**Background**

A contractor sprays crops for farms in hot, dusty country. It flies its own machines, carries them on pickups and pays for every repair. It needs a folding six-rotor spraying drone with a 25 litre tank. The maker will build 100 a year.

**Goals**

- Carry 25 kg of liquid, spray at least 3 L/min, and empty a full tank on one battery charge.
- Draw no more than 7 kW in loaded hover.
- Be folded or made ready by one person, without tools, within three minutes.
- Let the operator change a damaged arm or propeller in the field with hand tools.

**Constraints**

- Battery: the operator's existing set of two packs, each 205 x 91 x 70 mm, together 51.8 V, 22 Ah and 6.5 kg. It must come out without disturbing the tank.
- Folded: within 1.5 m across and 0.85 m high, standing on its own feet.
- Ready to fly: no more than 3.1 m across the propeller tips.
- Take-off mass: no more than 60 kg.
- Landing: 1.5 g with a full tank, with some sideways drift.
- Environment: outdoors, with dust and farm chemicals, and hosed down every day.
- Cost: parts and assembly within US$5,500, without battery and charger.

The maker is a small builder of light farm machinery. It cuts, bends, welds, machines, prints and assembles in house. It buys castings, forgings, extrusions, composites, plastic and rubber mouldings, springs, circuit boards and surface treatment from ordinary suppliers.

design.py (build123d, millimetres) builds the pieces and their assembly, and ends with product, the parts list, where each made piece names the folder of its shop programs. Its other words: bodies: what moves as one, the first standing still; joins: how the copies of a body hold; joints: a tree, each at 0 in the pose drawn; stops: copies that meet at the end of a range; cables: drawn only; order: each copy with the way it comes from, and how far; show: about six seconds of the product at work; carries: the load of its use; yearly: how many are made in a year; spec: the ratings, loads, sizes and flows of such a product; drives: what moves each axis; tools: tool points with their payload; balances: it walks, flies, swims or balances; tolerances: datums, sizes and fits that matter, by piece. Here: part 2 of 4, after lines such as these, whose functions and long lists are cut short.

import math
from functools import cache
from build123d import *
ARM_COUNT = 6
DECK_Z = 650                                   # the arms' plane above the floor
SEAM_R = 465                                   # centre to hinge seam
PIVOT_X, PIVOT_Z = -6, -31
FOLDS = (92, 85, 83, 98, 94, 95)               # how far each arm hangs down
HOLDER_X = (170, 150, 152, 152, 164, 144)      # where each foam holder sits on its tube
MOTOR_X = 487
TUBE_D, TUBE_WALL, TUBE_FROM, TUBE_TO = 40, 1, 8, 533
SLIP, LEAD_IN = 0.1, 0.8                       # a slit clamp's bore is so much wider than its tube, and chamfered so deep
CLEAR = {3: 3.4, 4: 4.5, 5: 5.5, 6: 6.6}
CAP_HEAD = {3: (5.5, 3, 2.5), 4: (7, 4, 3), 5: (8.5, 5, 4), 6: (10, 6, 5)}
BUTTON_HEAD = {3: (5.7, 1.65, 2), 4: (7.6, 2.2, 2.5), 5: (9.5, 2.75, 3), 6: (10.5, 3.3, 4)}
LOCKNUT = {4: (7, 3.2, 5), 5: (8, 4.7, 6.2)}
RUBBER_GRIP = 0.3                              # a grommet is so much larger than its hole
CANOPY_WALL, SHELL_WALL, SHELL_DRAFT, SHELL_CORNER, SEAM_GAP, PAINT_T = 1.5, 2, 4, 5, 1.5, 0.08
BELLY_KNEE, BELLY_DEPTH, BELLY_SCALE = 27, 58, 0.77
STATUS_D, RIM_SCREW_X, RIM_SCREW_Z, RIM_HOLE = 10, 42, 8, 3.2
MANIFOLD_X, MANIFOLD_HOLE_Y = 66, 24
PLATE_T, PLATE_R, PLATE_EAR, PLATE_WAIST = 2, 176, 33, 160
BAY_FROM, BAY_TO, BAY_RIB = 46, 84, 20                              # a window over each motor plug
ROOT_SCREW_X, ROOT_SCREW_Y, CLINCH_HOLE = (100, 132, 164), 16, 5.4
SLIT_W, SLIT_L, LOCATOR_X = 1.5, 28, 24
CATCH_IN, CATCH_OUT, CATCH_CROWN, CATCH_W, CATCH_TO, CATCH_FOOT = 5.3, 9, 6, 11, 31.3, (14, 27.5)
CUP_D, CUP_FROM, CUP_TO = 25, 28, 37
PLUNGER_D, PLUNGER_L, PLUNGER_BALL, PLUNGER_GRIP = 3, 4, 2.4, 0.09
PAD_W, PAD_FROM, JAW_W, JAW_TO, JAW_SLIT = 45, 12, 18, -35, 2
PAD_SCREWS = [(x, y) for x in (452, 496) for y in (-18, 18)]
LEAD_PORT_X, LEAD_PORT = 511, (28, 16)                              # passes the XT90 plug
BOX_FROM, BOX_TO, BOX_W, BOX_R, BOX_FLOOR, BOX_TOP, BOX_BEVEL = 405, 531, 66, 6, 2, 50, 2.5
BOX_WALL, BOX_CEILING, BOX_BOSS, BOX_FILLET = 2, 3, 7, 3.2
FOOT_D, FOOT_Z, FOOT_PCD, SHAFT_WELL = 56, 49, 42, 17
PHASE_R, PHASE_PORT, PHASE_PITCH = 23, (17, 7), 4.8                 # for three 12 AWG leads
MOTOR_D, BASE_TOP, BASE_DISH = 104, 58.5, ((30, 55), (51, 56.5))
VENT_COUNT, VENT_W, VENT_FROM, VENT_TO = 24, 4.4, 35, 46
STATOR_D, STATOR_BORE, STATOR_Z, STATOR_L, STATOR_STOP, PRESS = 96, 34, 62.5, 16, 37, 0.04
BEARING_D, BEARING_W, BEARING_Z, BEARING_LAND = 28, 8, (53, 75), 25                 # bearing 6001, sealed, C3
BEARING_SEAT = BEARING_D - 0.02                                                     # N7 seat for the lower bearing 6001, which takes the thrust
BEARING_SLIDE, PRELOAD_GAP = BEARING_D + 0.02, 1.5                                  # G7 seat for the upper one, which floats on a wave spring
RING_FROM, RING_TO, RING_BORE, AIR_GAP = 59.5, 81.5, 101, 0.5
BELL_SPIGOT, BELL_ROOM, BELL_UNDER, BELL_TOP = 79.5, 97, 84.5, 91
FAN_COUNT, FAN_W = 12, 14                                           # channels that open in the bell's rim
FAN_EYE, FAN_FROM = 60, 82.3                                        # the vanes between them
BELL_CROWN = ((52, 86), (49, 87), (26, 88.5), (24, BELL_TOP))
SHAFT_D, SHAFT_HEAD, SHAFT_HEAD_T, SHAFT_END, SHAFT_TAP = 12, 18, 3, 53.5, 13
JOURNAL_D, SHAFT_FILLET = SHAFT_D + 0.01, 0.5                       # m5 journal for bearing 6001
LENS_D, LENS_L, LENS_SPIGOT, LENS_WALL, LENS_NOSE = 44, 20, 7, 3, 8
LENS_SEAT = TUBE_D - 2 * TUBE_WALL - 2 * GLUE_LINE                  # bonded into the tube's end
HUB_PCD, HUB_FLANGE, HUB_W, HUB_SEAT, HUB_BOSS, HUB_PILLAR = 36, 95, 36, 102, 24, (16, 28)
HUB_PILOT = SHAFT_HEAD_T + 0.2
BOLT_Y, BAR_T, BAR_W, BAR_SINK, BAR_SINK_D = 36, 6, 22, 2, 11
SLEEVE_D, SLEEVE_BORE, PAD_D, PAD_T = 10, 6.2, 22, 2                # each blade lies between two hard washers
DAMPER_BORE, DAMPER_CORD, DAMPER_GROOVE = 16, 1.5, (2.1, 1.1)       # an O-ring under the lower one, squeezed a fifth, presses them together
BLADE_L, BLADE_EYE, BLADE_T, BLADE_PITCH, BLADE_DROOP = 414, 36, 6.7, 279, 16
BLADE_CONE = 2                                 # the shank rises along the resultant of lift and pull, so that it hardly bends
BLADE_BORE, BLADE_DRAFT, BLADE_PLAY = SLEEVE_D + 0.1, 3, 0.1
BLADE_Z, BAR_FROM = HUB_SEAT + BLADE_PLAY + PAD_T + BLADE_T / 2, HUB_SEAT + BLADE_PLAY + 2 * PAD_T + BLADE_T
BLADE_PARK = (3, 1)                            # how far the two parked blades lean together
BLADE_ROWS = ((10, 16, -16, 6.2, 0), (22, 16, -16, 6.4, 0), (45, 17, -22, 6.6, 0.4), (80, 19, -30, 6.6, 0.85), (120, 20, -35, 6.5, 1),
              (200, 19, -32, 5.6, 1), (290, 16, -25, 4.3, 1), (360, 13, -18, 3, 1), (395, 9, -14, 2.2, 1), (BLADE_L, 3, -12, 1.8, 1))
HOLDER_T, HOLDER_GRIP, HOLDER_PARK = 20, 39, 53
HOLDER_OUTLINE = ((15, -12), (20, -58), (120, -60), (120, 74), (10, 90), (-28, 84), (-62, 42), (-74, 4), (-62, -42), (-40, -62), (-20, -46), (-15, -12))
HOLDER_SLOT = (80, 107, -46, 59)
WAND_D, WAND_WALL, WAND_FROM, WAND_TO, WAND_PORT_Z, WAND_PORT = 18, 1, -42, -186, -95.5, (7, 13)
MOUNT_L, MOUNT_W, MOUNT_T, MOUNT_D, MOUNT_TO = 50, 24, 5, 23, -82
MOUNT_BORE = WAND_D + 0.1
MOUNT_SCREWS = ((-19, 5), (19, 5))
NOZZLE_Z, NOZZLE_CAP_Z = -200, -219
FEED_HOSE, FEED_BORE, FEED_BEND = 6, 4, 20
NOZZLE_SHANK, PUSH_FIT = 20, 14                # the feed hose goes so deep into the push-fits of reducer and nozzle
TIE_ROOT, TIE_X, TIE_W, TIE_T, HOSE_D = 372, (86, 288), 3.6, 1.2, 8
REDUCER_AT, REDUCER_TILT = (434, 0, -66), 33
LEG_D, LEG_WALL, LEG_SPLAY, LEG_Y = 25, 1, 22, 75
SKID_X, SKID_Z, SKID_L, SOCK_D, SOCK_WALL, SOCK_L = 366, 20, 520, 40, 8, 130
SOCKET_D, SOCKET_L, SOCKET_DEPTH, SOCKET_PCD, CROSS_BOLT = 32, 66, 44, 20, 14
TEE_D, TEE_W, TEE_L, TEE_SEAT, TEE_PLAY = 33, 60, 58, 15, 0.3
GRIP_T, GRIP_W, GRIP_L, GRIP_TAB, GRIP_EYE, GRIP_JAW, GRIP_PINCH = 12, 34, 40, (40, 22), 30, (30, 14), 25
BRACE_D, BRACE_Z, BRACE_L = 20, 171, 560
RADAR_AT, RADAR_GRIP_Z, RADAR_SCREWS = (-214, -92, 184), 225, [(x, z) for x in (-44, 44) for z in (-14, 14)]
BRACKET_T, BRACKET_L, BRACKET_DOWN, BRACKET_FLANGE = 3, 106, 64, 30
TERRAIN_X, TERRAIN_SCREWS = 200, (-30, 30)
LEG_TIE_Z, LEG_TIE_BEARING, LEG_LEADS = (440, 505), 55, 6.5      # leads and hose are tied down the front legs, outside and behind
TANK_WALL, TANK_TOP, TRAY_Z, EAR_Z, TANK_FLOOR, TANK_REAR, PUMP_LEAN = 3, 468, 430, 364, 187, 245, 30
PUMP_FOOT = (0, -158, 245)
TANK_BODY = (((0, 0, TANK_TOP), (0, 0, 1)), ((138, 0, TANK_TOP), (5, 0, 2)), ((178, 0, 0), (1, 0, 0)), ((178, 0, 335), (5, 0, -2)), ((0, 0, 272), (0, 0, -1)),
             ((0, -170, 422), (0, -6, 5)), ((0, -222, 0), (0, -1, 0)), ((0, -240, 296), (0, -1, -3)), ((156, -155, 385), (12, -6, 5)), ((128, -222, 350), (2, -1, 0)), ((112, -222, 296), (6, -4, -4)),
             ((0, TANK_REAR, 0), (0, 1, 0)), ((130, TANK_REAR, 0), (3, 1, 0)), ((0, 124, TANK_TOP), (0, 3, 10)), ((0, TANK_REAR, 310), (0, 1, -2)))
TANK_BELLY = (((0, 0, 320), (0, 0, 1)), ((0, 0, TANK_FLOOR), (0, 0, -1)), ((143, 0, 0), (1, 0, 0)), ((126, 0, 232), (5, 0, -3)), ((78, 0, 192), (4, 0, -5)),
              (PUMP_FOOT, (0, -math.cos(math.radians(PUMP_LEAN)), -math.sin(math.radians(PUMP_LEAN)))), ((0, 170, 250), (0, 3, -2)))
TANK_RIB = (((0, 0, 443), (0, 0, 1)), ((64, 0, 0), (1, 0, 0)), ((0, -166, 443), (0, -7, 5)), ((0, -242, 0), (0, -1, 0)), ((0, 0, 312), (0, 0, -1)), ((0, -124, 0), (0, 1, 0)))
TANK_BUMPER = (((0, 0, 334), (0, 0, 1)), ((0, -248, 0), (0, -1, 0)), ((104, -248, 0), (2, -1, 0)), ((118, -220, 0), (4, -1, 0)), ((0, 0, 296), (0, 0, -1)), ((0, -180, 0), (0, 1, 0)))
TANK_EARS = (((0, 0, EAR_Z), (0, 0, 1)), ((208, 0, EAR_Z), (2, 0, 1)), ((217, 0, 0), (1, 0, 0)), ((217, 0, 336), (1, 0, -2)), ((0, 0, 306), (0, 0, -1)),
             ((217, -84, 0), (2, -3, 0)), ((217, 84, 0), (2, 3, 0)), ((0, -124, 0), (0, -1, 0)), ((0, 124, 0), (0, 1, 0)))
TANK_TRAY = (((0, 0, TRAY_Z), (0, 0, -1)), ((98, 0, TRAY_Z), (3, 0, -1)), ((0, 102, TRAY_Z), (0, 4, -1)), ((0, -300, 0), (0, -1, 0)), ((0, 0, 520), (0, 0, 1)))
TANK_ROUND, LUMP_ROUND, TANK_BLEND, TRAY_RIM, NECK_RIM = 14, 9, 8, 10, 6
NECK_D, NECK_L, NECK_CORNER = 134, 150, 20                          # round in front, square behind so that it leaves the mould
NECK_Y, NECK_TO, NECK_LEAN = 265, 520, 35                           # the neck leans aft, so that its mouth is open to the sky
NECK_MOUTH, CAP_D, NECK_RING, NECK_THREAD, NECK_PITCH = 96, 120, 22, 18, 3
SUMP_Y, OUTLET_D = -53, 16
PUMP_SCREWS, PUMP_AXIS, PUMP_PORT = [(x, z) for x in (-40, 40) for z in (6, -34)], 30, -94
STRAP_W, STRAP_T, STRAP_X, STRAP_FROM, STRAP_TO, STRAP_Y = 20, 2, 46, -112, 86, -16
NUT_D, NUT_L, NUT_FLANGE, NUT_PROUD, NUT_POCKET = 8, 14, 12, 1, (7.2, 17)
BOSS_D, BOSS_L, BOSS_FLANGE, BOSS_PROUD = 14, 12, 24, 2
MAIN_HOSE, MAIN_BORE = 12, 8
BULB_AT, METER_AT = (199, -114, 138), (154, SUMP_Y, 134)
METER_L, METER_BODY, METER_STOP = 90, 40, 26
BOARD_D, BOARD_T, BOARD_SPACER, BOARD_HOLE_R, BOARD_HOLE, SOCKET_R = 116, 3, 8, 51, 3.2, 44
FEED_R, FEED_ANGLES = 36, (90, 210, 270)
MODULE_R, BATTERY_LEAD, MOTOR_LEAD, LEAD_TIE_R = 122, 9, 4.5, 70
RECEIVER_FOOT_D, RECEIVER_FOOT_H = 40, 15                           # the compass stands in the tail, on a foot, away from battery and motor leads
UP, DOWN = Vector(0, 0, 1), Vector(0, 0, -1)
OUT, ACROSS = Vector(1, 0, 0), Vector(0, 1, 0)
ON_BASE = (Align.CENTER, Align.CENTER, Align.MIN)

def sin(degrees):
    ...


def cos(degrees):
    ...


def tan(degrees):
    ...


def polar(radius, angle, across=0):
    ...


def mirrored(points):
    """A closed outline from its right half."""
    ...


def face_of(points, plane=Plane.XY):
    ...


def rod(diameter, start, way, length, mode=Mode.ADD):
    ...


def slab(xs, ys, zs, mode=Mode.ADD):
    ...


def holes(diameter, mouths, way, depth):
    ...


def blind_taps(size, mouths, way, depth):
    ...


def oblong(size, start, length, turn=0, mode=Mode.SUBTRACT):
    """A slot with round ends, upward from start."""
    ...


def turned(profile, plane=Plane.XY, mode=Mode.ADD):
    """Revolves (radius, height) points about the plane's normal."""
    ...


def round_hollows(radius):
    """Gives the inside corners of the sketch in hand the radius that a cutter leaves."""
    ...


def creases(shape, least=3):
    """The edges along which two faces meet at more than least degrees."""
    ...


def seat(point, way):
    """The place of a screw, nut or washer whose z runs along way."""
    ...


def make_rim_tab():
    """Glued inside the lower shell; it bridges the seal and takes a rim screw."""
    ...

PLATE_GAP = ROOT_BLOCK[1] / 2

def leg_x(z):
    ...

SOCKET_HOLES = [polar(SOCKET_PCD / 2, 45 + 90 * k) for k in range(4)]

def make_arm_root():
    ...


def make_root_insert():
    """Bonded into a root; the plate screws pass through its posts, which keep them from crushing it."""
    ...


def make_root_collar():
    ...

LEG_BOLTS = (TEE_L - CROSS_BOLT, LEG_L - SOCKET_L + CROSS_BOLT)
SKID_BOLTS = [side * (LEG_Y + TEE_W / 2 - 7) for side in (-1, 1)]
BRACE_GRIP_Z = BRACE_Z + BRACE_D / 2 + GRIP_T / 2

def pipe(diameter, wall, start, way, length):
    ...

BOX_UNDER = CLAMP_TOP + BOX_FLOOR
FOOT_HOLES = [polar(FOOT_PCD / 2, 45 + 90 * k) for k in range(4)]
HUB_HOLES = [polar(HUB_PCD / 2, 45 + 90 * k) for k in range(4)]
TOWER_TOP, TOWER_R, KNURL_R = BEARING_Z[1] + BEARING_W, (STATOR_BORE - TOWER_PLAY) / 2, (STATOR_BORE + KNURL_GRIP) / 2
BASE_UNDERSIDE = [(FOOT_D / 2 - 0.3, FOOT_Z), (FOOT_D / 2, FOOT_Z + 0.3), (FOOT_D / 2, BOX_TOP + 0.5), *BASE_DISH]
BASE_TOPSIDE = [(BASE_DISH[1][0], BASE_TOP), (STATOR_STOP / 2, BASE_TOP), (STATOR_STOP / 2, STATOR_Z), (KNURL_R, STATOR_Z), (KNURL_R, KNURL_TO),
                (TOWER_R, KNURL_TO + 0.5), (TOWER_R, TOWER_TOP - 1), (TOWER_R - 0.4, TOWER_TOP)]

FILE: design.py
BASE_UPPER_SEAT = [(BEARING_D / 2 + 0.4, TOWER_TOP), (BEARING_SLIDE / 2, TOWER_TOP - 0.4), (BEARING_SLIDE / 2, BEARING_Z[1] - PRELOAD_GAP), (BEARING_LAND / 2, BEARING_Z[1] - PRELOAD_GAP)]
BASE_LOWER_SEAT = [(BEARING_D / 2 + 0.4, FOOT_Z), (BEARING_SEAT / 2, FOOT_Z + 0.4), (BEARING_SEAT / 2, BEARING_Z[0] + BEARING_W), (BEARING_LAND / 2, BEARING_Z[0] + BEARING_W)]


def make_motor_base():
    with BuildPart() as base:
        turned([*BASE_UNDERSIDE, *BASE_TOPSIDE, *BASE_UPPER_SEAT, *reversed(BASE_LOWER_SEAT)])
        with BuildSketch(Plane.XY.offset(FOOT_Z)):
            with PolarLocations((VENT_FROM + VENT_TO) / 2, VENT_COUNT):
                SlotCenterToCenter(VENT_TO - VENT_FROM, VENT_W)
        extrude(amount=BASE_TOP - FOOT_Z, mode=Mode.SUBTRACT)
        holes(4, [(*p, FOOT_Z) for p in FOOT_HOLES], UP, BASE_TOP - FOOT_Z)
        oblong(PHASE_PORT, (-PHASE_R, 0, FOOT_Z), BASE_TOP - FOOT_Z, 90)
    return base.part


BELL_BORE = SHAFT_D - PRESS
BELL_MOUTH = [(BELL_BORE / 2 + SHAFT_FILLET + 0.1, BELL_TOP), (BELL_BORE / 2, BELL_TOP - SHAFT_FILLET - 0.1)]
BELL_INSIDE = [(BELL_ROOM / 2, BELL_SPIGOT), (BELL_ROOM / 2, FAN_FROM), (FAN_EYE / 2, FAN_FROM), (FAN_EYE / 2, BELL_UNDER)]
BELL_SKIRT = [(RING_BORE / 2 - 0.35, BELL_SPIGOT), (RING_BORE / 2 - 0.03, BELL_SPIGOT + 0.4), (RING_BORE / 2 - 0.03, RING_TO), (MOTOR_D / 2, RING_TO)]


def make_motor_bell():
    """Its underside is a fan, which draws air through the base's vents and the stator's slots. With magnet ring and shaft it is balanced to G 6.3 by putty between the vanes."""
    with BuildPart() as bell:
        turned([(BELL_BORE / 2, BELL_UNDER), *reversed(BELL_INSIDE), *BELL_SKIRT, *BELL_CROWN, *BELL_MOUTH])
        with BuildSketch(Plane.XY.offset(BELL_SPIGOT)):
            with PolarLocations(MOTOR_D / 2, FAN_COUNT):
                Rectangle(MOTOR_D - FAN_EYE + FAN_W, FAN_W)
        extrude(amount=BELL_UNDER - BELL_SPIGOT, mode=Mode.SUBTRACT)
        holes(4, [(*p, BELL_TOP) for p in HUB_HOLES], DOWN, BELL_TOP - BELL_UNDER)
    return bell.part


SHAFT_PROFILE = [(SHAFT_D / 2 - 0.4, SHAFT_END), (JOURNAL_D / 2, SHAFT_END + 1), (JOURNAL_D / 2, BELL_TOP), (SHAFT_HEAD / 2, BELL_TOP), (SHAFT_HEAD / 2, BELL_TOP + SHAFT_HEAD_T - 0.5), (SHAFT_HEAD / 2 - 0.5, BELL_TOP + SHAFT_HEAD_T)]


def make_motor_shaft():
    with BuildPart() as shaft:
        turned([(0, SHAFT_END), *SHAFT_PROFILE, (0, BELL_TOP + SHAFT_HEAD_T)])
        fillet(shaft.edges().filter_by(GeomType.CIRCLE).filter_by_position(Axis.Z, BELL_TOP - 0.1, BELL_TOP + 0.1).sort_by(SortBy.RADIUS)[0], SHAFT_FILLET)
        blind_taps(5, [(0, 0, SHAFT_END)], UP, SHAFT_TAP)
    return shaft.part


LENS_OUTSIDE = [(LENS_D / 2 - LENS_NOSE, LENS_L), (LENS_D / 2 - 2.5, LENS_L - 3), (LENS_D / 2, LENS_L - LENS_NOSE), (LENS_D / 2, 0), (LENS_SEAT / 2, 0), (LENS_SEAT / 2, 0.6 - LENS_SPIGOT), (LENS_SEAT / 2 - 0.6, -LENS_SPIGOT)]
LENS_ROOM = [(LENS_SEAT / 2 - 2, -LENS_SPIGOT), (LENS_SEAT / 2 - 2, 0), (LENS_SEAT / 2 - LENS_WALL, 0), (LENS_SEAT / 2 - LENS_WALL, LENS_L - 2 * LENS_WALL), (LENS_D / 2 - LENS_NOSE - 1, LENS_L - LENS_WALL)]


def make_light_lens():
    with BuildPart() as lens:
        turned([(0, LENS_L), *LENS_OUTSIDE, *LENS_ROOM, (0, LENS_L - LENS_WALL)])
    return lens.part


def make_wand_mount():
    with BuildPart() as mount:
        with BuildSketch(Plane.XY.offset(JAW_TO)):
            RectangleRounded(MOUNT_L, MOUNT_W, 4)
        extrude(amount=-MOUNT_T)
        rod(MOUNT_D, (0, 0, MOUNT_TO), UP, JAW_TO - MOUNT_TO)
        holes(MOUNT_BORE, [(0, 0, MOUNT_TO)], UP, WAND_FROM - MOUNT_TO)
        holes(CLEAR[4], [(*p, JAW_TO) for p in MOUNT_SCREWS], DOWN, MOUNT_T)
    return mount.part


# ---------------------------------------------------------------- propeller

BOLTS = [(0, side * BOLT_Y) for side in (1, -1)]


def make_propeller_hub():
    with BuildPart() as hub:
        with BuildSketch(Plane.XY.offset(BELL_TOP)):
            RectangleRounded(HUB_W, HUB_W + 2, 5)
            SlotCenterToCenter(2 * BOLT_Y, HUB_BOSS + 1, rotation=90)
            round_hollows(4.2)
        extrude(amount=HUB_FLANGE - BELL_TOP)
        with BuildSketch(Plane.XY.offset(HUB_FLANGE)):
            Rectangle(HUB_PILLAR[0], 2 * BOLT_Y)
            with Locations(*BOLTS):
                Circle(HUB_BOSS / 2)
            round_hollows(4.2)
        extrude(amount=HUB_SEAT - HUB_FLANGE)
        with BuildSketch(Plane.XY.offset(HUB_SEAT)):
            RectangleRounded(HUB_PILLAR[0] - 1, HUB_PILLAR[1], 3)
        extrude(amount=BAR_FROM - HUB_SEAT)
        with BuildSketch(Plane.XY.offset(HUB_SEAT)):
            with Locations(*BOLTS):
                Circle((DAMPER_BORE + DAMPER_CORD + DAMPER_GROOVE[0]) / 2)
                Circle((DAMPER_BORE + DAMPER_CORD - DAMPER_GROOVE[0]) / 2, mode=Mode.SUBTRACT)
        extrude(amount=-DAMPER_GROOVE[1], mode=Mode.SUBTRACT)
        holes(SHAFT_HEAD + 0.05, [(0, 0, BELL_TOP)], UP, HUB_PILOT)
        holes(CLEAR[4], [(*p, BELL_TOP) for p in HUB_HOLES], UP, HUB_FLANGE - BELL_TOP)
        holes(6, [(*p, BELL_TOP) for p in BOLTS], UP, HUB_SEAT)
    return hub.part


def make_hub_bar():
    with BuildPart() as bar:
        with BuildSketch(Plane.XY.offset(BAR_FROM)):
            SlotCenterToCenter(2 * BOLT_Y, BAR_W, rotation=90)
        extrude(amount=BAR_T)
        chamfer(bar.edges().group_by(Axis.Z)[-1], BAR_SINK)
        holes(CLEAR[6], [(*p, BAR_FROM) for p in BOLTS], UP, BAR_T)
        holes(BAR_SINK_D, [(*p, BAR_FROM + BAR_T) for p in BOLTS], DOWN, BAR_SINK)
    return bar.part


SLEEVE_PROFILE = [(SLEEVE_D / 2 - 0.4, 0), (SLEEVE_D / 2 - 0.05, 0.35), (SLEEVE_D / 2 - 0.05, BAR_FROM - HUB_SEAT - 0.35), (SLEEVE_D / 2 - 0.4, BAR_FROM - HUB_SEAT)]


def make_blade_sleeve():
    with BuildPart() as sleeve:
        turned([(SLEEVE_BORE / 2, 0), *SLEEVE_PROFILE, (SLEEVE_BORE / 2, BAR_FROM - HUB_SEAT)])
    return sleeve.part


def blade_row(x):
    """Leading edge, trailing edge, thickness and share of twist at x, on a smooth curve through the rows."""
    k = min(max(i for i, row in enumerate(BLADE_ROWS) if row[0] <= x + 1e-6), len(BLADE_ROWS) - 2)
    before, a, b, after = (BLADE_ROWS[min(max(i, 0), len(BLADE_ROWS) - 1)] for i in range(k - 1, k + 3))
    h = b[0] - a[0]
    t = (x - a[0]) / h
    slopes = [[(q[i] - p[i]) / (q[0] - p[0]) * h for i in range(5)] for p, q in ((before, b), (a, after))]
    return [(1 + 2 * t) * (1 - t) ** 2 * a[i] + t * (1 - t) ** 2 * slopes[0][i] + t * t * (3 - 2 * t) * b[i] + t * t * (t - 1) * slopes[1][i] for i in range(1, 5)]


def aerofoil(x, hand):
    """The upper and the lower curve of a blade at x, each from the leading to the trailing edge."""
    lead, trail, thickness, twist = blade_row(x)
    twist = max(twist, 0)
    slope, span = twist * BLADE_PITCH / (2 * math.pi * (x + BOLT_Y)), BLADE_L - BLADE_ROWS[0][0]
    along = (x - BLADE_ROWS[0][0]) / span
    droop = BLADE_DROOP * along ** 2 - span * tan(BLADE_CONE) * along * (1 - along)
    curves = []
    for side in (1, -1):
        points = []
        for angle in range(0, 181, 15):
            s = (1 - cos(angle)) / 2
            y = lead + (trail - lead) * s
            half = thickness / 2 * abs(sin(angle)) * (1 + 0.4 * twist * cos(angle)) / (1 + 0.07 * twist)
            camber = 0.1 * twist * (lead - trail) * s * (1 - s)
            points.append(Vector(x, hand * y, slope * y + camber + side * half - droop))
        curves.append(Edge.make_spline(points, parameters=list(range(len(points)))))
    return curves


BLADE_STATIONS = [BLADE_ROWS[0][0] + (BLADE_L - BLADE_ROWS[0][0]) * k / 30 for k in range(31)]


def blade_eye():
    """The round root, drafted from its middle."""
    rim = BLADE_EYE / 2 - BLADE_T / 2 * tan(BLADE_DRAFT)
    with BuildPart() as eye:
        turned([(0, -BLADE_T / 2), (rim, -BLADE_T / 2), (BLADE_EYE / 2, 0), (rim, BLADE_T / 2), (0, BLADE_T / 2)])
    return eye.part


def blade(hand):
    """Blades are weighed and fitted in pairs, whose tips are trimmed until their moments agree within 20 g mm."""
    eye = blade_eye()
    with BuildPart() as shape:
        add(Solid.make_loft([Wire(aerofoil(x, hand)) for x in BLADE_STATIONS]))
        add(eye)
        holes(BLADE_BORE, [(0, 0, -BLADE_T)], UP, 2 * BLADE_T)
    return shape.part


def make_anticlockwise_blade():
    return blade(1)


def make_clockwise_blade():
    return blade(-1)


def make_blade_holder():
    """Drawn flat: x points from the tube to the blades. It is pushed on through its mouth."""
    near, far, low, high = HOLDER_SLOT
    with BuildPart() as holder:
        with BuildSketch() as outline:
            Polygon(*HOLDER_OUTLINE, align=None)
            fillet(outline.vertices().filter_by(lambda v: Vector(v).length > HOLDER_GRIP), 16)
            Circle(HOLDER_GRIP / 2, mode=Mode.SUBTRACT)
            with PolarLocations(HOLDER_GRIP / 2, 3, start_angle=10, angular_range=165):
                Circle(5, mode=Mode.SUBTRACT)
            with Locations((-TUBE_D / 2, 0)):
                SlotCenterToCenter(HOSE_D + 2, HOSE_D + 3, mode=Mode.SUBTRACT)
            with Locations(((near + far) / 2, (low + high) / 2)):
                RectangleRounded(far - near, high - low, 6, mode=Mode.SUBTRACT)
        extrude(amount=HOLDER_T)
    return holder.part


# ---------------------------------------------------------------- landing gear

SOCKET_TAP = 10
SOCKET_FACE = Plane((0, 0, SOCKET_L), x_dir=(cos(LEG_SPLAY), 0, -sin(LEG_SPLAY)), z_dir=(sin(LEG_SPLAY), 0, cos(LEG_SPLAY)))
SOCKET_NOSE = [(SOCKET_D / 2 - 1, 0), (SOCKET_D / 2, 1)]
SOCKET_BORE = [(LEG_D / 2 + 0.55, 0), (LEG_D / 2 + 0.05, 0.5), (LEG_D / 2 + 0.05, SOCKET_DEPTH)]
LEG_WAY = Vector(-sin(LEG_SPLAY), 0, cos(LEG_SPLAY))


def make_leg_socket():
    with BuildPart() as socket:
        turned([*SOCKET_NOSE, (SOCKET_D / 2, 2 * SOCKET_L), (0, 2 * SOCKET_L), (0, SOCKET_DEPTH), *reversed(SOCKET_BORE)])
        split(bisect_by=SOCKET_FACE, keep=Keep.BOTTOM)
        blind_taps(4, [SOCKET_FACE.from_local_coords(p) for p in SOCKET_HOLES], -SOCKET_FACE.z_dir, SOCKET_TAP)
        holes(CLEAR[4], [(0, -SOCKET_D, CROSS_BOLT)], ACROSS, 2 * SOCKET_D)
    return socket.part


def make_skid_tee():
    with BuildPart() as tee:
        rod(TEE_D, (0, -TEE_W / 2, 0), ACROSS, TEE_W)
        rod(TEE_D - 1, (0, 0, 0), UP, TEE_L)
        holes(LEG_D + TEE_PLAY, [(0, -TEE_W / 2, 0)], ACROSS, TEE_W)
        holes(LEG_D + TEE_PLAY, [(0, 0, TEE_SEAT)], UP, TEE_L)
        holes(CLEAR[4], [(0, -TEE_D, LEG_BOLTS[0])], ACROSS, 2 * TEE_D)
        holes(CLEAR[4], [(-TEE_D, side * (SKID_BOLTS[1] - LEG_Y), 0) for side in (-1, 1)], OUT, 2 * TEE_D)
    return tee.part


def make_leg_clamp():
    """Pinched on a leg; its level tab carries the tank, the brace or the radar."""
    with BuildPart() as clamp:
        with BuildSketch(Plane.XY.offset(-GRIP_T / 2)):
            RectangleRounded(GRIP_L, GRIP_W, 15)
            RectangleRounded(*GRIP_TAB, 4, align=(Align.MAX, Align.CENTER))
            RectangleRounded(*GRIP_JAW, 1.5, align=(Align.MIN, Align.CENTER))
            round_hollows(4.2)
        extrude(amount=GRIP_T)
        holes(LEG_D + SLIP, [LEG_WAY * -GRIP_L], LEG_WAY, 2 * GRIP_L)
        slab((0, GRIP_L), (-SLIT_W / 2, SLIT_W / 2), (-GRIP_T, GRIP_T), Mode.SUBTRACT)
        holes(CLEAR[5], [(-GRIP_EYE, 0, -GRIP_T)], UP, 2 * GRIP_T)
        holes(CLEAR[4], [(GRIP_PINCH, 0, 0)], ACROSS, GRIP_W)
        holes(4, [(GRIP_PINCH, 0, 0)], -ACROSS, GRIP_W)
    return clamp.part


BRACKET_TOP = RADAR_GRIP_Z - GRIP_T / 2 - RADAR_AT[2]
BRACKET_EYE = (GRIP_EYE - leg_x(RADAR_GRIP_Z) - RADAR_AT[0], -LEG_Y - RADAR_AT[1])


def make_radar_bracket():
    with BuildPart() as bracket:
        with BuildSketch(Plane.YZ) as section:
            under = BRACKET_TOP - BRACKET_T
            Polygon((0, BRACKET_TOP - BRACKET_DOWN), (BRACKET_T, BRACKET_TOP - BRACKET_DOWN), (BRACKET_T, under), (BRACKET_FLANGE, under), (BRACKET_FLANGE, BRACKET_TOP), (0, BRACKET_TOP), align=None)
            fillet(section.vertices().sort_by_distance((BRACKET_T, under, 0))[0], BRACKET_T)
            fillet(section.vertices().sort_by_distance((0, BRACKET_TOP, 0))[0], 2 * BRACKET_T)
        extrude(amount=BRACKET_L / 2, both=True)
        holes(CLEAR[5], [(*BRACKET_EYE, BRACKET_TOP)], DOWN, BRACKET_T)
        holes(CLEAR[4], [(x, 0, z) for x, z in RADAR_SCREWS], ACROSS, BRACKET_T)
    return bracket.part


# ---------------------------------------------------------------- tank

TANK_GRIP_Z = EAR_Z + NUT_PROUD + GRIP_T / 2
EAR_X = leg_x(TANK_GRIP_Z) - GRIP_EYE
EAR_NUTS = [(sx * EAR_X, sy * LEG_Y, EAR_Z) for sx in (1, -1) for sy in (-1, 1)]
STRAP_NUTS = [(side * (EAR_X + 1), STRAP_Y, EAR_Z) for side in (1, -1)]
NECK = Pos(0, NECK_Y, NECK_TO) * Rot(-NECK_LEAN, 0, 0)      # on the neck's end, z out of it
PUMP = Pos(*PUMP_FOOT) * Rot(PUMP_LEAN, 0, 0)      # y into the tank, z up the pump
TANK_NUTS = [seat(p, UP) for p in EAR_NUTS + STRAP_NUTS]
PUMP_BOSSES = [PUMP * seat((x, 0, z), -ACROSS) for x, z in PUMP_SCREWS]


def lump(faces, radius, wall):
    """The room between flat faces, its edges rounded, its skin moved in by wall."""
    block = Solid.make_box(700, 700, 700, Plane((-350, -350, 0)))
    for point, normal in faces:
        for side in (1, -1) if normal[0] else (1,):
            way = Vector(side * normal[0], *normal[1:]).normalized()
            block = block.split(Plane(Vector(side * point[0], *point[1:]) - way * radius, z_dir=way), Keep.BOTTOM)
    return block.offset_3d(None, radius - wall, kind=Kind.ARC)


@cache
def tank_form(wall=0):
    """The tank as a solid, its skin moved in by wall."""
    with BuildPart() as form:
        add(lump(TANK_BODY, TANK_ROUND, wall))
        add(lump(TANK_TRAY, TANK_ROUND, -wall), mode=Mode.SUBTRACT)
        fillet(creases(form.part), TRAY_RIM - wall)
        for faces, radius in ((TANK_BELLY, TANK_ROUND), (TANK_EARS, LUMP_ROUND), (TANK_BUMPER, LUMP_ROUND), (TANK_RIB, LUMP_ROUND)):
            add(lump(faces, radius, wall))
            fillet(creases(form.part), TANK_BLEND + wall)
        neck = Plane(NECK)
        with BuildSketch(neck.offset(-NECK_L)) as section:
            Circle(NECK_D / 2 - wall)
            Rectangle(NECK_D - 2 * wall, NECK_D / 2 - wall, align=(Align.CENTER, Align.MIN))
            fillet(section.vertices().group_by(Axis.Y)[-1], NECK_CORNER - wall)
        extrude(amount=NECK_L - wall)
        fillet([edge for edge in creases(form.part) if neck.to_local_coords(edge.center()).Z < -2 * NECK_RIM], TANK_BLEND + wall)
        fillet(creases(form.part), NECK_RIM - wall)
    return form.part


def nut_pocket(wall=0):
    """The pin that forms a blind pocket, with so much wall built up on it."""
    diameter, depth = NUT_POCKET
    with BuildPart() as pin:
        rod(diameter + 2 * wall, (0, 0, -wall / 2), DOWN, depth + wall / 2)
        fillet(pin.edges().group_by(Axis.Z)[0], wall + 2)
        if wall:
            add(Solid.make_cone(diameter / 2 + 2 * wall, diameter / 2 + wall / 2, 1.5 * wall, Plane((0, 0, -wall / 2), z_dir=DOWN)))
    return pin.part


def make_tank():
    outside, inside, lined, pocket, neck = tank_form(), tank_form(TANK_WALL), nut_pocket(TANK_WALL), nut_pocket(), Plane(NECK)
    with BuildPart() as tank:
        add(outside)
        add(inside, mode=Mode.SUBTRACT)
        add([place * lined for place in TANK_NUTS])
        add([place * pocket for place in TANK_NUTS], mode=Mode.SUBTRACT)
        for boss in map(Plane, PUMP_BOSSES):
            holes(BOSS_D, [boss.origin], -boss.z_dir, 2 * TANK_WALL)
        holes(NECK_MOUTH, [neck.origin], -neck.z_dir, 2 * TANK_WALL)
        holes(OUTLET_D, [(0, SUMP_Y, TANK_FLOOR)], UP, 2 * TANK_WALL)
    return tank.part


# The cross strap's middle line, from the tray over a shoulder down to an ear
STRAP_PATH = [(STRAP_X, TRAY_Z + 16), (114, TANK_TOP + 4), (143, TANK_TOP + 2), (184, EAR_Z + NUT_PROUD + STRAP_T / 2), (208, EAR_Z + NUT_PROUD + STRAP_T / 2)]
STRAP_LINE = [*[(-x, z) for x, z in reversed(STRAP_PATH)], *STRAP_PATH]
STRAP_RADII = (6, 20, 40, 200, 200, 40, 20, 6)


def make_cross_strap():
    with BuildPart() as strap:
        with BuildSketch(Plane.XZ):
            with BuildLine() as line:
                Polyline(*STRAP_LINE)
                for corner, radius in zip(STRAP_LINE[1:], STRAP_RADII):
                    fillet(line.vertices().sort_by_distance((*corner, 0))[0], radius)
            trace(line_width=STRAP_T)
        extrude(amount=STRAP_W / 2, both=True)
        holes(CLEAR[5], [(x, 0, z) for x, _, z in STRAP_NUTS], UP, 2 * STRAP_T)
    return strap.part


# ---------------------------------------------------------------- bought fasteners

def hexagon(across_flats, z, length, mode=Mode.ADD, plane=Plane.XY):
    corners = [polar(across_flats / 2 / cos(30), 60 * k) for k in range(6)]
    extrude(face_of(corners, plane.offset(z)), length, mode=mode)


@cache
def cap_screw(size, length):
    head, height, key = CAP_HEAD[size]
    with BuildPart() as screw:
        turned([(0, -length), (size * 0.39, -length), (size / 2, size * 0.12 - length), (size / 2, 0), (head / 2, 0), (head / 2, height * 0.9), (head / 2 - height * 0.1, height), (0, height)])
        hexagon(key, height * 0.45, height, Mode.SUBTRACT)
    return screw.part


@cache
def button_screw(size, length):
    head, height, key = BUTTON_HEAD[size]
    with BuildPart() as screw:
        turned([(0, -length), (size * 0.39, -length), (size / 2, size * 0.12 - length), (size / 2, 0), (head / 2, 0), (head / 2, height * 0.15), (head * 0.38, height * 0.68), (head * 0.24, height), (0, height)])
        hexagon(key, height * 0.4, height, Mode.SUBTRACT)
    return screw.part


def tapping_screw():
    with BuildPart() as screw:
        turned([(0, -9.5), (1.45, -8), (1.45, 0), (2.8, 0), (2.8, 1.3), (1.8, 2.2), (0, 2.2)])
        for xs, ys in (((-1.4, 1.4), (-0.3, 0.3)), ((-0.3, 0.3), (-1.4, 1.4))):
            slab(xs, ys, (1, 3), Mode.SUBTRACT)
    return screw.part


def shoulder_screw(length):
    """ISO 7379, 6 mm shoulder and M5 thread."""
    with BuildPart() as screw:
        turned([(0, -length - 9.5), (2, -length - 9.5), (2.5, -length - 9), (2.5, -length), (2.79, -length), (2.99, 0.3 - length), (2.99, 0), (5, 0), (5, 4), (4.5, 4.5), (0, 4.5)])
        hexagon(3, 2, 3, Mode.SUBTRACT)
    return screw.part


@cache
def locknut(size):
    flats, height, overall = LOCKNUT[size]
    with BuildPart() as nut:
        hexagon(flats, 0, height)
        rod(flats - 0.6, (0, 0, 0), UP, overall)
        holes(size, [(0, 0, 0)], UP, overall)
    return nut.part


def washer(bore, outside, thickness):
    with BuildPart() as ring:
        pipe(outside, (outside - bore) / 2, (0, 0, 0), UP, thickness)
    return ring.part


def o_ring(bore, cord):
    with BuildPart() as ring:
        Torus((bore + cord) / 2, cord / 2)
    return ring.part


def spacer(size, flats, length):
    with BuildPart() as pillar:
        hexagon(flats, 0, length)
        holes(size, [(0, 0, 0)], UP, length)
    return pillar.part


def clinch_nut():
    with BuildPart() as nut:
        turned([(2, -0.9), (CLINCH_HOLE / 2, -0.9), (CLINCH_HOLE / 2, 0), (3.95, 0), (3.95, 2), (2, 2)])
    return nut.part


def tank_nut():
    with BuildPart() as nut:
        turned([(2.5, -NUT_L), (NUT_D / 2 - 0.6, -NUT_L), (NUT_D / 2, 2 - NUT_L), (NUT_D / 2, 0), (NUT_FLANGE / 2, 0), (NUT_FLANGE / 2, NUT_PROUD), (2.5, NUT_PROUD)])
    return nut.part


def pump_boss():
    """Its nut is moulded in, and its inner end closed."""
    with BuildPart() as boss:
        turned([(0, -BOSS_L), (BOSS_D / 2 - 1, -BOSS_L), (BOSS_D / 2, 2 - BOSS_L), (BOSS_D / 2, 0), (BOSS_FLANGE / 2, 0), (BOSS_FLANGE / 2, BOSS_PROUD), (0, BOSS_PROUD)])
        holes(5, [(0, 0, BOSS_PROUD)], DOWN, BOSS_L - 1)
    return boss.part


def hook_tape():
    with BuildPart() as tape:
        Box(STRAP_W, STRAP_TO - STRAP_FROM, STRAP_T, align=ON_BASE)
    return tape.part


def ball_plunger():
    """Its ball springs out 0.7 further; it is drawn as the lever's cup presses it in"""
    with BuildPart() as plunger:
        turned([(0, -PLUNGER_L), (PLUNGER_D / 2 - 0.3, -PLUNGER_L), ((PLUNGER_D + PLUNGER_GRIP) / 2, 0.5 - PLUNGER_L), ((PLUNGER_D + PLUNGER_GRIP) / 2, 0), (0, 0)])
        with Locations((0, 0, CUP_FROM - CATCH_FOOT[1] - PLUNGER_BALL / 2)):
            Sphere(PLUNGER_BALL / 2)
    return plunger.part


def grommet(hole, wall, length):
    with BuildPart() as bush:
        turned([(hole / 2 - wall, -length), (hole / 2, -length), ((hole + RUBBER_GRIP) / 2, 0.5 - length), ((hole + RUBBER_GRIP) / 2, 0), (hole / 2 + 2.5, 0), (hole / 2 + 2.5, 1.5), (hole / 2 - wall, 1.5)])
    return bush.part


def oblong_grommet(hole, wall, length):
    with BuildPart() as bush:
        for grow, start, height, mode in ((RUBBER_GRIP, -length, length, Mode.ADD), (4, 0, 1.5, Mode.ADD), (-2 * wall, -length, length + 1.5, Mode.SUBTRACT)):
            oblong([side + grow for side in hole], (0, 0, start), height, mode=mode)
    return bush.part

def cable_tie(tube, bundle):
    """Round a tube and the hose or leads under it."""
    hose = (0, -(tube + bundle) / 2 - 0.5)
    with BuildPart() as tie:
        for grow, mode in ((TIE_T, Mode.ADD), (0, Mode.SUBTRACT)):
            big, small = tube / 2 + grow, bundle / 2 + 0.4 + grow
            angle = -math.degrees(math.asin((big - small) / -hose[1]))
            with BuildSketch(Plane.YZ):
                Circle(big)
                with Locations(hose):
                    Circle(small)
                Polygon(*mirrored([(small * cos(angle), hose[1] + small * sin(angle)), polar(big, angle)]), align=None)
            extrude(amount=TIE_W / 2, both=True, mode=mode)
        slab((-2.5, 2.5), (-2.5, 2.5), (hose[1] - bundle / 2 - 5, hose[1] - bundle / 2 - 0.8))
    return tie.part


def lead_tie():
    """Round a rib of the upper plate and both battery leads: it keeps a pull off their solder."""
    depth = PLATE_T + BATTERY_LEAD
    with BuildPart() as tie:
        for grow, mode in ((TIE_T, Mode.ADD), (0, Mode.SUBTRACT)):
            with BuildSketch(Plane.YZ):
                with Locations((0, -depth / 2)):
                    RectangleRounded(BAY_RIB + 2 * grow, depth + 2 * grow, 0.1 + grow)
            extrude(amount=TIE_W / 2, both=True, mode=mode)
        slab((-2.5, 2.5), (-2.5, 2.5), (TIE_T / 2, 4))
    return tie.part


# ---------------------------------------------------------------- bought drive parts

def stator():
    """36 teeth with their end windings; air passes through the slots between them."""
    with BuildPart() as core:
        pipe(STATOR_D, (STATOR_D - STATOR_BORE) / 2, (0, 0, STATOR_Z), UP, STATOR_L)
        with BuildSketch(Plane.XY.offset(STATOR_Z - 2.8)):
            with PolarLocations(STATOR_D / 2 - 8, 36):
                Rectangle(12, 5)
        extrude(amount=STATOR_L + 5.6)
        with BuildSketch(Plane.XY.offset(STATOR_Z)):
            with PolarLocations(STATOR_D / 2 - 6, 36, start_angle=5):
                Rectangle(12, 1.2)
        extrude(amount=STATOR_L, mode=Mode.SUBTRACT)
    return core.part


def magnet_ring():
    with BuildPart() as ring:
        pipe(MOTOR_D, (MOTOR_D - RING_BORE) / 2, (0, 0, RING_FROM), UP, RING_TO - RING_FROM)
        pipe(RING_BORE + 1, (RING_BORE + 1 - STATOR_D) / 2 - AIR_GAP, (0, 0, STATOR_Z), UP, STATOR_L)
    return ring.part


CONTROLLER_Z = BOX_UNDER + 7
PHASE_Z, PHASE_SOCKET_H, PHASE_PLUG_TO = CONTROLLER_Z + 1.6, 7, BOX_TOP - BOX_CEILING - 1.5
PHASE_KEY = [(-3, -10), (3, -10), (3, 8), (1, 10), (-3, 10)]


def speed_controller():
    """Board, heat spreader, two rows of transistors, the bus capacitors and the socket for the motor; a key passes it to the pad screws."""
    with BuildPart() as board:
        slab((BOX_FROM + 12, BOX_TO - 11), (-22, 22), (CONTROLLER_Z, PHASE_Z))
        holes(9, [(*p, CONTROLLER_Z) for p in PAD_SCREWS], UP, PHASE_Z - CONTROLLER_Z)
        slab((BOX_FROM + 14, LEAD_PORT_X - LEAD_PORT[0] / 2 - 3), (-12, 12), (BOX_UNDER, CONTROLLER_Z))
        for x in (447, *range(472, 510, 11)):
            for y in (-12, 3):
                slab((x, x + 9), (y, y + 9), (PHASE_Z, PHASE_Z + 2.4))
        for y in (-12, 0, 12):
            rod(11, (BOX_FROM + 13, y, CONTROLLER_Z + 6.8), OUT, 25)
        slab((MOTOR_X - PHASE_R - 4.5, MOTOR_X - PHASE_R + 4.5), (-11.5, 11.5), (PHASE_Z, PHASE_Z + PHASE_SOCKET_H))
        extrude(face_of(PHASE_KEY, Plane((MOTOR_X - PHASE_R, 0, PHASE_Z + 1))), PHASE_SOCKET_H, mode=Mode.SUBTRACT)
    return board.part


def phase_plug():
    """Keyed, with three contacts. It floats on the stator's leads and finds its socket as the box comes down."""
    with BuildPart() as plug:
        extrude(face_of(tongue(PHASE_KEY), Plane.XY.offset(PHASE_Z + 1)), PHASE_SOCKET_H - 1)
        chamfer(plug.edges().group_by(Axis.Z)[0], LEAD_IN)
        slab((-4.5, 4.5), (-11.5, 11.5), (PHASE_Z + PHASE_SOCKET_H, PHASE_PLUG_TO))
    return plug.part


def navigation_light():
    """Its potted back is bonded all round into the lens, and level with the rim."""
    with BuildPart() as light:
        rod(2 * LENS_ROOM[0][0] - 0.4, (0, 0, 0), DOWN, LENS_SPIGOT)
        for k in range(3):
            rod(6, (*polar(8, 120 * k), 0), UP, 3)
    return light.part


def pump_body():
    """Foot plate, motor, diaphragm head with a port on each side, and pressure switch."""
    axis = -PUMP_AXIS
    with BuildPart() as pump:
        with BuildSketch(Plane.XZ.offset(BOSS_PROUD)):
            with Locations((0, -18)):
                RectangleRounded(98, 70, 5)
        extrude(amount=3)
        holes(CLEAR[5], [(x, 0, z) for x, z in PUMP_SCREWS], -ACROSS, 6)
        slab((-14, 14), (-3, axis), (-52, -6))
        turned([(0, 0), (21, 0), (24.5, -4), (24.5, -68), (0, -68)], Plane((0, axis, 0)))
        with BuildSketch(Plane((0, axis, -66))) as head:
            Polygon(*mirrored([(0, -38), (33, -6), (33, 12), (14, 26)]), align=None)
            fillet(head.vertices(), 7)
        extrude(amount=-14)
        with BuildSketch(Plane((0, axis, -80))):
            RectangleRounded(52, 48, 10)
        extrude(amount=-30)
        rod(20, (-30, axis, PUMP_PORT), OUT, 60)
        with BuildSketch(Plane((0, axis - 4, -110))):
            RectangleRounded(46, 36, 4)
        extrude(amount=-14)
        slab((-15, 15), (axis - 21, axis + 8), (-124, -136))
        for x, y, z in ((-19, -17, -124), (19, -17, -124), (0, -16, -136), (-29, 2, -80), (29, 2, -80), (0, -30, -80)):
            rod(6, (x, axis + y, z), DOWN, 2)
        holes(13, [(-30, axis, PUMP_PORT)], OUT, 12)
        holes(13, [(30, axis, PUMP_PORT)], -OUT, 12)
        turned([(0, 0), (3.05, 0), (3.05, -10), (17, -10), (17, -60), (3.05, -60), (3.05, -69), (12, -69), (12, -79), (0, -79)], Plane((0, axis, 0)), Mode.SUBTRACT)
    return pump.part


def pump_rotor():
    """Armature and the eccentric that works the diaphragm."""
    with BuildPart() as rotor:
        rod(6, (0, 0, -0.5), DOWN, 78.4)
        rod(33, (0, 0, -12), DOWN, 46)
        rod(16, (2, 0, -70), DOWN, 7)
    return rotor.part


# ---------------------------------------------------------------- bought plumbing, each along its z

def port_fitting():
    with BuildPart() as fitting:
        turned([(4, -10), (6.5, -10), (6.5, 0), (10, 0), (10, 18), (8.5, 20), (8.5, 31), (MAIN_HOSE / 2, 31), (MAIN_HOSE / 2, 12), (4, 12)])
        hexagon(21, 2, 12)
        holes(8, [(0, 0, 0)], UP, 14)
        holes(MAIN_HOSE, [(0, 0, 12)], UP, 4)
    return fitting.part


def reducer():
    with BuildPart() as body:
        stop = 15 - PUSH_FIT
        turned([(HOSE_D / 2, -15), (7.5, -15), (7.5, -3), (6, -1), (6, 2), (7, 4), (7, 15), (FEED_HOSE / 2, 15), (FEED_HOSE / 2, stop), (FEED_BORE / 2, stop), (FEED_BORE / 2, -stop), (HOSE_D / 2, -stop)])
    return body.part


NOZZLE_TOP = WAND_TO + NOZZLE_SHANK


def nozzle_body():
    """Its shank holds the push-fit that seals on the feed hose, so the wand stays dry; the anti-drip valve stands at its side."""
    shank = WAND_D / 2 - WAND_WALL + PRESS
    with BuildPart() as body:
        turned([(0, NOZZLE_TOP), (shank - 0.5, NOZZLE_TOP), (shank, NOZZLE_TOP - 2), (shank, WAND_TO), (11, WAND_TO), (12, NOZZLE_Z + 8), (12, NOZZLE_Z - 8), (10, NOZZLE_Z - 10), (10, NOZZLE_CAP_Z - 10), (0, NOZZLE_CAP_Z - 10)])
        turned([(0, 4), (10, 4), (10, 13), (15, 15), (15, 30), (9, 30), (9, 40), (0, 40)], Plane((0, 0, NOZZLE_Z), z_dir=OUT))
        holes(FEED_HOSE, [(0, 0, NOZZLE_TOP)], DOWN, PUSH_FIT)
        holes(FEED_BORE, [(0, 0, NOZZLE_TOP)], DOWN, NOZZLE_TOP - NOZZLE_CAP_Z + 10)
    return body.part


def nozzle_cap():
    with BuildPart() as cap:
        turned([(10, 0), (14, 0), (15, -2), (15, -13), (10, -16), (10, -21), (6, -21), (6, -10), (10, -10)])
        for side in (-1, 1):
            slab((-2, 2), (side * 13, side * 20), (-2, -13))
    return cap.part


def nozzle_tip():
    with BuildPart() as tip:
        turned([(1, -10), (6, -10), (6, -24), (4, -27), (1, -27)])
    return tip.part


def valve_cap():
    with BuildPart() as cap:
        turned([(9, 30), (13, 30), (13, 46), (10, 51), (0, 51), (0, 40), (9, 40)])
    return cap.part


def hose_clamp(bore):
    with BuildPart() as clamp:
        pipe(bore + 1.6, 0.8, (0, 0, -4), UP, 8)
        rod(7, (-bore / 2 - 3.6, -8, 0), ACROSS, 16)
    return clamp.part


def priming_bulb():
    """With two ribs round its girth and four along it."""
    with BuildPart() as bulb:
        for rib, arc, count in ((0, 360, 1), (1, 6, 4)):
            with BuildSketch(Plane.XZ, mode=Mode.PRIVATE) as half:
                with BuildLine():
                    Spline((10, -42), (18 + rib, -20), (22 + rib, 0), (18 + rib, 20), (10, 42))
                    Polyline((10, 42), (10, 56), (7, 56), (7, 74), (MAIN_HOSE / 2, 74), (MAIN_HOSE / 2, -74), (7, -74), (7, -56), (10, -56), (10, -42))
                make_face()
            for k in range(count):
                revolve(Rot(0, 0, 45 * rib + 90 * k) * half.sketch, Axis.Z, arc)
        for z in (-5, 3):
            pipe(47, 4, (0, 0, z), UP, 2)
    return bulb.part


def hose(*corners, outside=MAIN_HOSE, bore=MAIN_BORE, bend=80):
    with BuildPart() as length:
        with BuildLine() as path:
            FilletPolyline(*corners, radius=bend) if len(corners) > 2 else Line(*corners)
        with BuildSketch(Plane(corners[0], z_dir=path.line % 0)):
            Circle(outside / 2)
            Circle(bore / 2, mode=Mode.SUBTRACT)
        sweep()
    return length.part


def feed_hose():
    """From the reducer through the wand's side and down its bore into the nozzle."""
    start, slant = Vector(*REDUCER_AT) - OUT * MOTOR_X, Vector(cos(REDUCER_TILT), 0, -sin(REDUCER_TILT))
    return hose(start + slant * (15 - PUSH_FIT), start - slant * (start.X / slant.X), UP * (NOZZLE_TOP - PUSH_FIT), outside=FEED_HOSE, bore=FEED_BORE, bend=FEED_BEND)


def flow_meter():
    with BuildPart() as meter:
        rod(34, (0, -13, 0), ACROSS, 26)
        rod(22, (0, -16, 0), ACROSS, 3)
        rod(17, (0, 0, -METER_BODY / 2), UP, METER_BODY)
        for angle in range(45, 360, 90):
            x, z = polar(18, angle)
            rod(7, (x, -13, z), ACROSS, 20)
        holes(MAIN_BORE, [(0, 0, -METER_BODY / 2)], UP, METER_BODY)
    return meter.part


def meter_fitting():
    with BuildPart() as fitting:
        hexagon(21, METER_BODY / 2, 11)
        rod(19, (0, 0, METER_BODY / 2), UP, (METER_L - METER_BODY) / 2)
        holes(MAIN_BORE, [(0, 0, 0)], UP, METER_L)
        holes(MAIN_HOSE, [(0, 0, METER_STOP)], UP, METER_L)
    return fitting.part


OUTLET_DROP = TANK_FLOOR - METER_AT[2]


def tank_outlet():
    """Bulkhead elbow whose strainer stands in the tank."""
    with BuildPart() as outlet:
        turned([(0, 34), (OUTLET_D / 2 - 1, 34), (OUTLET_D / 2, 12), (OUTLET_D / 2, 0), (17, 0), (17, -4), (10, -6), (10, -OUTLET_DROP - 10), (0, -OUTLET_DROP - 10)])
        hexagon(24, -16, 11)
        rod(18, (0, 0, -OUTLET_DROP), OUT, 34)
        holes(MAIN_HOSE, [(-4, 0, -OUTLET_DROP)], OUT, 40)
        holes(9, [(0, 0, -OUTLET_DROP)], UP, OUTLET_DROP + 32)
        holes(3, [(-OUTLET_D, 0, z) for z in range(6, 30, 5)], OUT, 2 * OUTLET_D)
    return outlet.part


def filler_ring():
    with BuildPart() as ring:
        bore = NECK_MOUTH / 2 - 2
        turned([(bore, -TANK_WALL), (NECK_MOUTH / 2, -TANK_WALL), (NECK_MOUTH / 2, 0), (CAP_D / 2, 0), (CAP_D / 2, NECK_RING), (bore, NECK_RING)])
    return ring.part


def tank_cap():
    with BuildPart() as cap:
        turned([(CAP_D / 2, -NECK_THREAD), (CAP_D / 2 + 4, -NECK_THREAD), (CAP_D / 2 + 4, 1), (CAP_D / 2, 4), (14, 4), (12, 9), (1, 9), (1, 0), (CAP_D / 2, 0)])
        with BuildSketch(Plane.XY.offset(-NECK_THREAD)):
            with PolarLocations(CAP_D / 2 + 4, 12):
                SlotOverall(14, 5, rotation=90)
        extrude(amount=NECK_THREAD)
    return cap.part


MANIFOLD_PORTS, MANIFOLD_Z, MANIFOLD_SCREW_X, MANIFOLD_BORE = (-12, 0, 12), -9, 9, 12.2


def manifold():
    """Three 8 mm outlets toward +x, and a 12 mm port at each end."""
    with BuildPart() as block:
        slab((-14, 14), (-30, 30), (-18, 0))
        for y in MANIFOLD_PORTS:
            rod(11.5, (14, y, MANIFOLD_Z), OUT, 6)
        holes(8.2, [(0, y, MANIFOLD_Z) for y in MANIFOLD_PORTS], OUT, 20)
        holes(MANIFOLD_BORE, [(-3, -30, MANIFOLD_Z)], ACROSS, 60)
        holes(4, [(MANIFOLD_SCREW_X, side * MANIFOLD_HOLE_Y, 0) for side in (-1, 1)], DOWN, 12)
    return block.part


def blanking_plug():
    stem = MANIFOLD_BORE / 2 + PRESS
    with BuildPart() as plug:
        turned([(0, -12), (stem - 0.6, -12), (stem, -11), (stem, 0), (7.5, 0), (7.5, 5), (0, 6)])
    return plug.part


# ---------------------------------------------------------------- bought electrics

def module(length, width, height, sockets):
    """A cased module with a row of sockets in the end that faces -x."""
    with BuildPart() as case:
        with BuildSketch():
            RectangleRounded(length, width, 4)
        extrude(amount=height)
        chamfer(case.edges().group_by(Axis.Z)[-1], 1)
        for k in range(sockets):
            y = (k - (sockets - 1) / 2) * 12
            slab((-length / 2, 5 - length / 2), (y - 4.5, y + 4.5), (height / 2 - 3, height / 2 + 3), Mode.SUBTRACT)
    return case.part


CONTROLLER_SIZE, CONTROLLER_PORTS = (72, 48, 22), [12 * k - 24 for k in range(5)]


def flight_controller():
    case = module(*CONTROLLER_SIZE, 3)
    with BuildPart() as unit:
        add(case)
        for side in (-1, 1):
            for x in CONTROLLER_PORTS:
                slab((x - 4.5, x + 4.5), (side * 24, side * 19), (8, 14), Mode.SUBTRACT)
    return unit.part


def radio():
    """With its fan and two aerials."""
    case = module(60, 54, 16, 2)
    with BuildPart() as unit:
        add(case)
        slab((-16, 16), (-16, 16), (16, 24))
        holes(29, [(0, 0, 18)], UP, 6)
        rod(11, (0, 0, 18), UP, 5.5)
        with BuildSketch(Plane.XY.offset(19)):
            with PolarLocations(9, 7):
                Rectangle(9, 2.5, rotation=25)
        extrude(amount=4)
        for side in (-1, 1):
            rod(7, (22, side * 26, 12), ACROSS * side, 34)
    return unit.part


def satellite_receiver():
    with BuildPart() as puck:
        rod(RECEIVER_FOOT_D, (0, 0, 0), UP, RECEIVER_FOOT_H)
        turned([(0, 0), (29, 0), (30, 8), (26, 14), (0, 16)], Plane.XY.offset(RECEIVER_FOOT_H))
    return puck.part


def status_light():
    with BuildPart() as light:
        slab((-11, 11), (-11, 11), (-SHELL_WALL - 7, -SHELL_WALL))
        rod(STATUS_D - 0.4, (0, 0, -SHELL_WALL), UP, SHELL_WALL)
    return light.part


def forward_radar():
    with BuildPart() as radar:
        with BuildSketch(Plane.XZ):
            RectangleRounded(102, 56, 6)
        extrude(amount=4)
        with BuildSketch(Plane.XZ):
            RectangleRounded(68, 66, 3)
        extrude(amount=16)
        rod(9, (34, -8.5, 0), OUT, 30)
        with BuildSketch(Plane.XZ):
            with Locations(*RADAR_SCREWS):
                SlotOverall(12, CLEAR[4], rotation=90)
        extrude(amount=4, mode=Mode.SUBTRACT)
    return radar.part


def radar_face():
    with BuildPart() as face:
        with BuildSketch(Plane.XZ.offset(16)):
            RectangleRounded(60, 58, 3)
        extrude(amount=1.5)
    return face.part


def terrain_radar():
    with BuildPart() as radar:
        with BuildSketch():
            RectangleRounded(100, 64, 12)
        extrude(amount=-18)
        chamfer(radar.edges().group_by(Axis.Z)[0], 5)
        holes(4, [(x, 0, 0) for x in TERRAIN_SCREWS], DOWN, 12)
    return radar.part


XT90_W, XT90_H, XT90_FROM, XT90_MOUTH, XT90_DEPTH, XT90_TO = 20.8, 10.4, -2.5, 24.6, 10, 39
PLUG_KEY = [(-9.4, 1), (6.9, 1), (9.4, 3.5), (9.4, 6.9), (6.9, 9.4), (-9.4, 9.4)]
PLUG_GRIP = 0.04                                                                    # a plug's tongue is so much wider than its socket


def tongue(key):
    return [(across + PLUG_GRIP / 2 * (1 if across > 0 else -1), up) for across, up in key]


def power_socket():
    """XT90, lying on the board with its mouth toward +x; one pair of corners is cut off as the key."""
    with BuildPart() as socket:
        slab((XT90_FROM, XT90_MOUTH), (-XT90_W / 2, XT90_W / 2), (0, XT90_H))
        extrude(face_of(PLUG_KEY, Plane.YZ.offset(XT90_MOUTH - XT90_DEPTH)), XT90_DEPTH, mode=Mode.SUBTRACT)
    return socket.part


def power_plug():
    with BuildPart() as plug:
        extrude(face_of(tongue(PLUG_KEY), Plane.YZ.offset(XT90_MOUTH - XT90_DEPTH)), XT90_DEPTH)
        slab((XT90_MOUTH, XT90_TO), (-XT90_W / 2, XT90_W / 2), (0, XT90_H))
    return plug.part


FEED_KEY = [(-2, -4.5), (2, -4.5), (2, 3.3), (0.8, 4.5), (-0.8, 4.5), (-2, 3.3)]


def feed_socket():
    """XT30, standing on the board."""
    with BuildPart() as socket:
        Box(5.2, 10.2, 8, align=ON_BASE)
        extrude(face_of(FEED_KEY, Plane.XY.offset(3)), 5, mode=Mode.SUBTRACT)
    return socket.part


def feed_plug():
    with BuildPart() as plug:
        extrude(face_of(tongue(FEED_KEY), Plane.XY.offset(3)), 5)
        slab((-2.6, 2.6), (-5.1, 5.1), (8, 14))
    return plug.part


def battery_plug():
    with BuildPart() as plug:
        turned([(4.6, 0), (6, 0), (7, -6), (8.5, -14), (8.5, -36), (4.6, -36)])
    return plug.part


# ---------------------------------------------------------------- places

DECK = Pos(0, 0, DECK_Z)
SPOKES = [DECK * Rot(0, 0, 60 * k) for k in range(ARM_COUNT)]
HINGES = [spoke * Pos(SEAM_R, 0, 0) for spoke in SPOKES]
ARMS = [hinge * Pos(PIVOT_X, 0, PIVOT_Z) * Rot(0, fold, 0) * Pos(-PIVOT_X, 0, -PIVOT_Z) for hinge, fold in zip(HINGES, FOLDS)]
MOTORS = [arm * Pos(MOTOR_X, 0, 0) for arm in ARMS]
BLADE_TURNS = [180 + BLADE_PARK[0], 180 - BLADE_PARK[0]]
BLADES = [[motor * Pos(*bolt, BLADE_Z) * Rot(0, 0, turn + (BLADE_PARK[1] if k % 2 else -BLADE_PARK[1])) for bolt, turn in zip(BOLTS, BLADE_TURNS)] for k, motor in enumerate(MOTORS)]
HOLDERS = [arm * Location(Plane((x + HOLDER_T, 0, 0), x_dir=UP, z_dir=-OUT)) for arm, x in zip(ARMS, HOLDER_X)]
REDUCERS = [arm * seat(REDUCER_AT, (cos(REDUCER_TILT), 0, -sin(REDUCER_TILT))) for arm in ARMS]
SIDES = [Rot(0, 0, 0), Rot(0, 0, 180)]
SEAMS = [*SIDES, Rot(180, 0, 0), Rot(0, 180, 0)]
SKIDS = [side * Pos(SKID_X, 0, SKID_Z) * Rot(0, -LEG_SPLAY, 0) for side in SIDES]
LEGS = [skid * Pos(0, turn * y, 0) for skid, turn in zip(SKIDS, (1, -1)) for y in (-LEG_Y, LEG_Y)]      # right front, right rear, left front, left rear
GRIP_LEGS = [(0, TANK_GRIP_Z), (1, TANK_GRIP_Z), (2, TANK_GRIP_Z), (3, TANK_GRIP_Z), (2, RADAR_GRIP_Z), (1, BRACE_GRIP_Z), (3, BRACE_GRIP_Z)]
GRIPS = [LEGS[leg] * Pos(0, 0, (z - SKID_Z) / cos(LEG_SPLAY)) * Rot(0, LEG_SPLAY, 0) for leg, z in GRIP_LEGS]
TIED_LEGS = [LEGS[0] * Rot(0, 0, LEG_TIE_BEARING), LEGS[2] * Rot(0, 0, -LEG_TIE_BEARING)]      # x toward the leads
LEG_TIES = [[leg * Pos(0, 0, (z - SKID_Z) / cos(LEG_SPLAY)) * Rot(0, -90, 0) for z in LEG_TIE_Z] for leg in TIED_LEGS]
BRACE, RADAR = Pos(0, LEG_Y, BRACE_Z), Pos(*RADAR_AT)
PLATE_TOP = PLATE_GAP + PLATE_T
BOARD_Z = BOARD_SPACER - PLATE_GAP
SOCKETS = [spoke * Pos(SOCKET_R, 0, BOARD_Z + BOARD_T) for spoke in SPOKES]
FEEDS = [DECK * Rot(0, 0, angle) * Pos(FEED_R, 0, BOARD_Z + BOARD_T) for angle in FEED_ANGLES]
BAYS = {name: DECK * Rot(0, 0, angle) * Pos(MODULE_R, 0, PLATE_TOP) for name, angle in dict(flow=30, satellite=90, power=150, hub=210, radio=270, regulator=330).items()}
MANIFOLDS = [DECK * side * Pos(MANIFOLD_X - MANIFOLD_SCREW_X, 0, -BELLY_DEPTH - PAINT_T) for side in SIDES]
PORTS = [PUMP * seat((side * 30, -PUMP_AXIS, PUMP_PORT), OUT * side) for side in (1, -1)]
HOSE_BEND = (PORTS[0] * Pos(0, 0, 52)).position
BULB, METER = Location(Plane(BULB_AT, z_dir=Vector(BULB_AT) - HOSE_BEND)), Pos(*METER_AT) * Rot(0, 90, 0)
BATTERY_PLUGS = [Pos(170, -42, 462) * Rot(0, -18, 0), Pos(180, -40, 428) * Rot(0, -18, 0) * Pos(0, -20, 0)]

if __name__ == "__main__":
    root, insert, collar, tab = make_arm_root(), make_root_insert(), make_root_collar(), make_rim_tab()
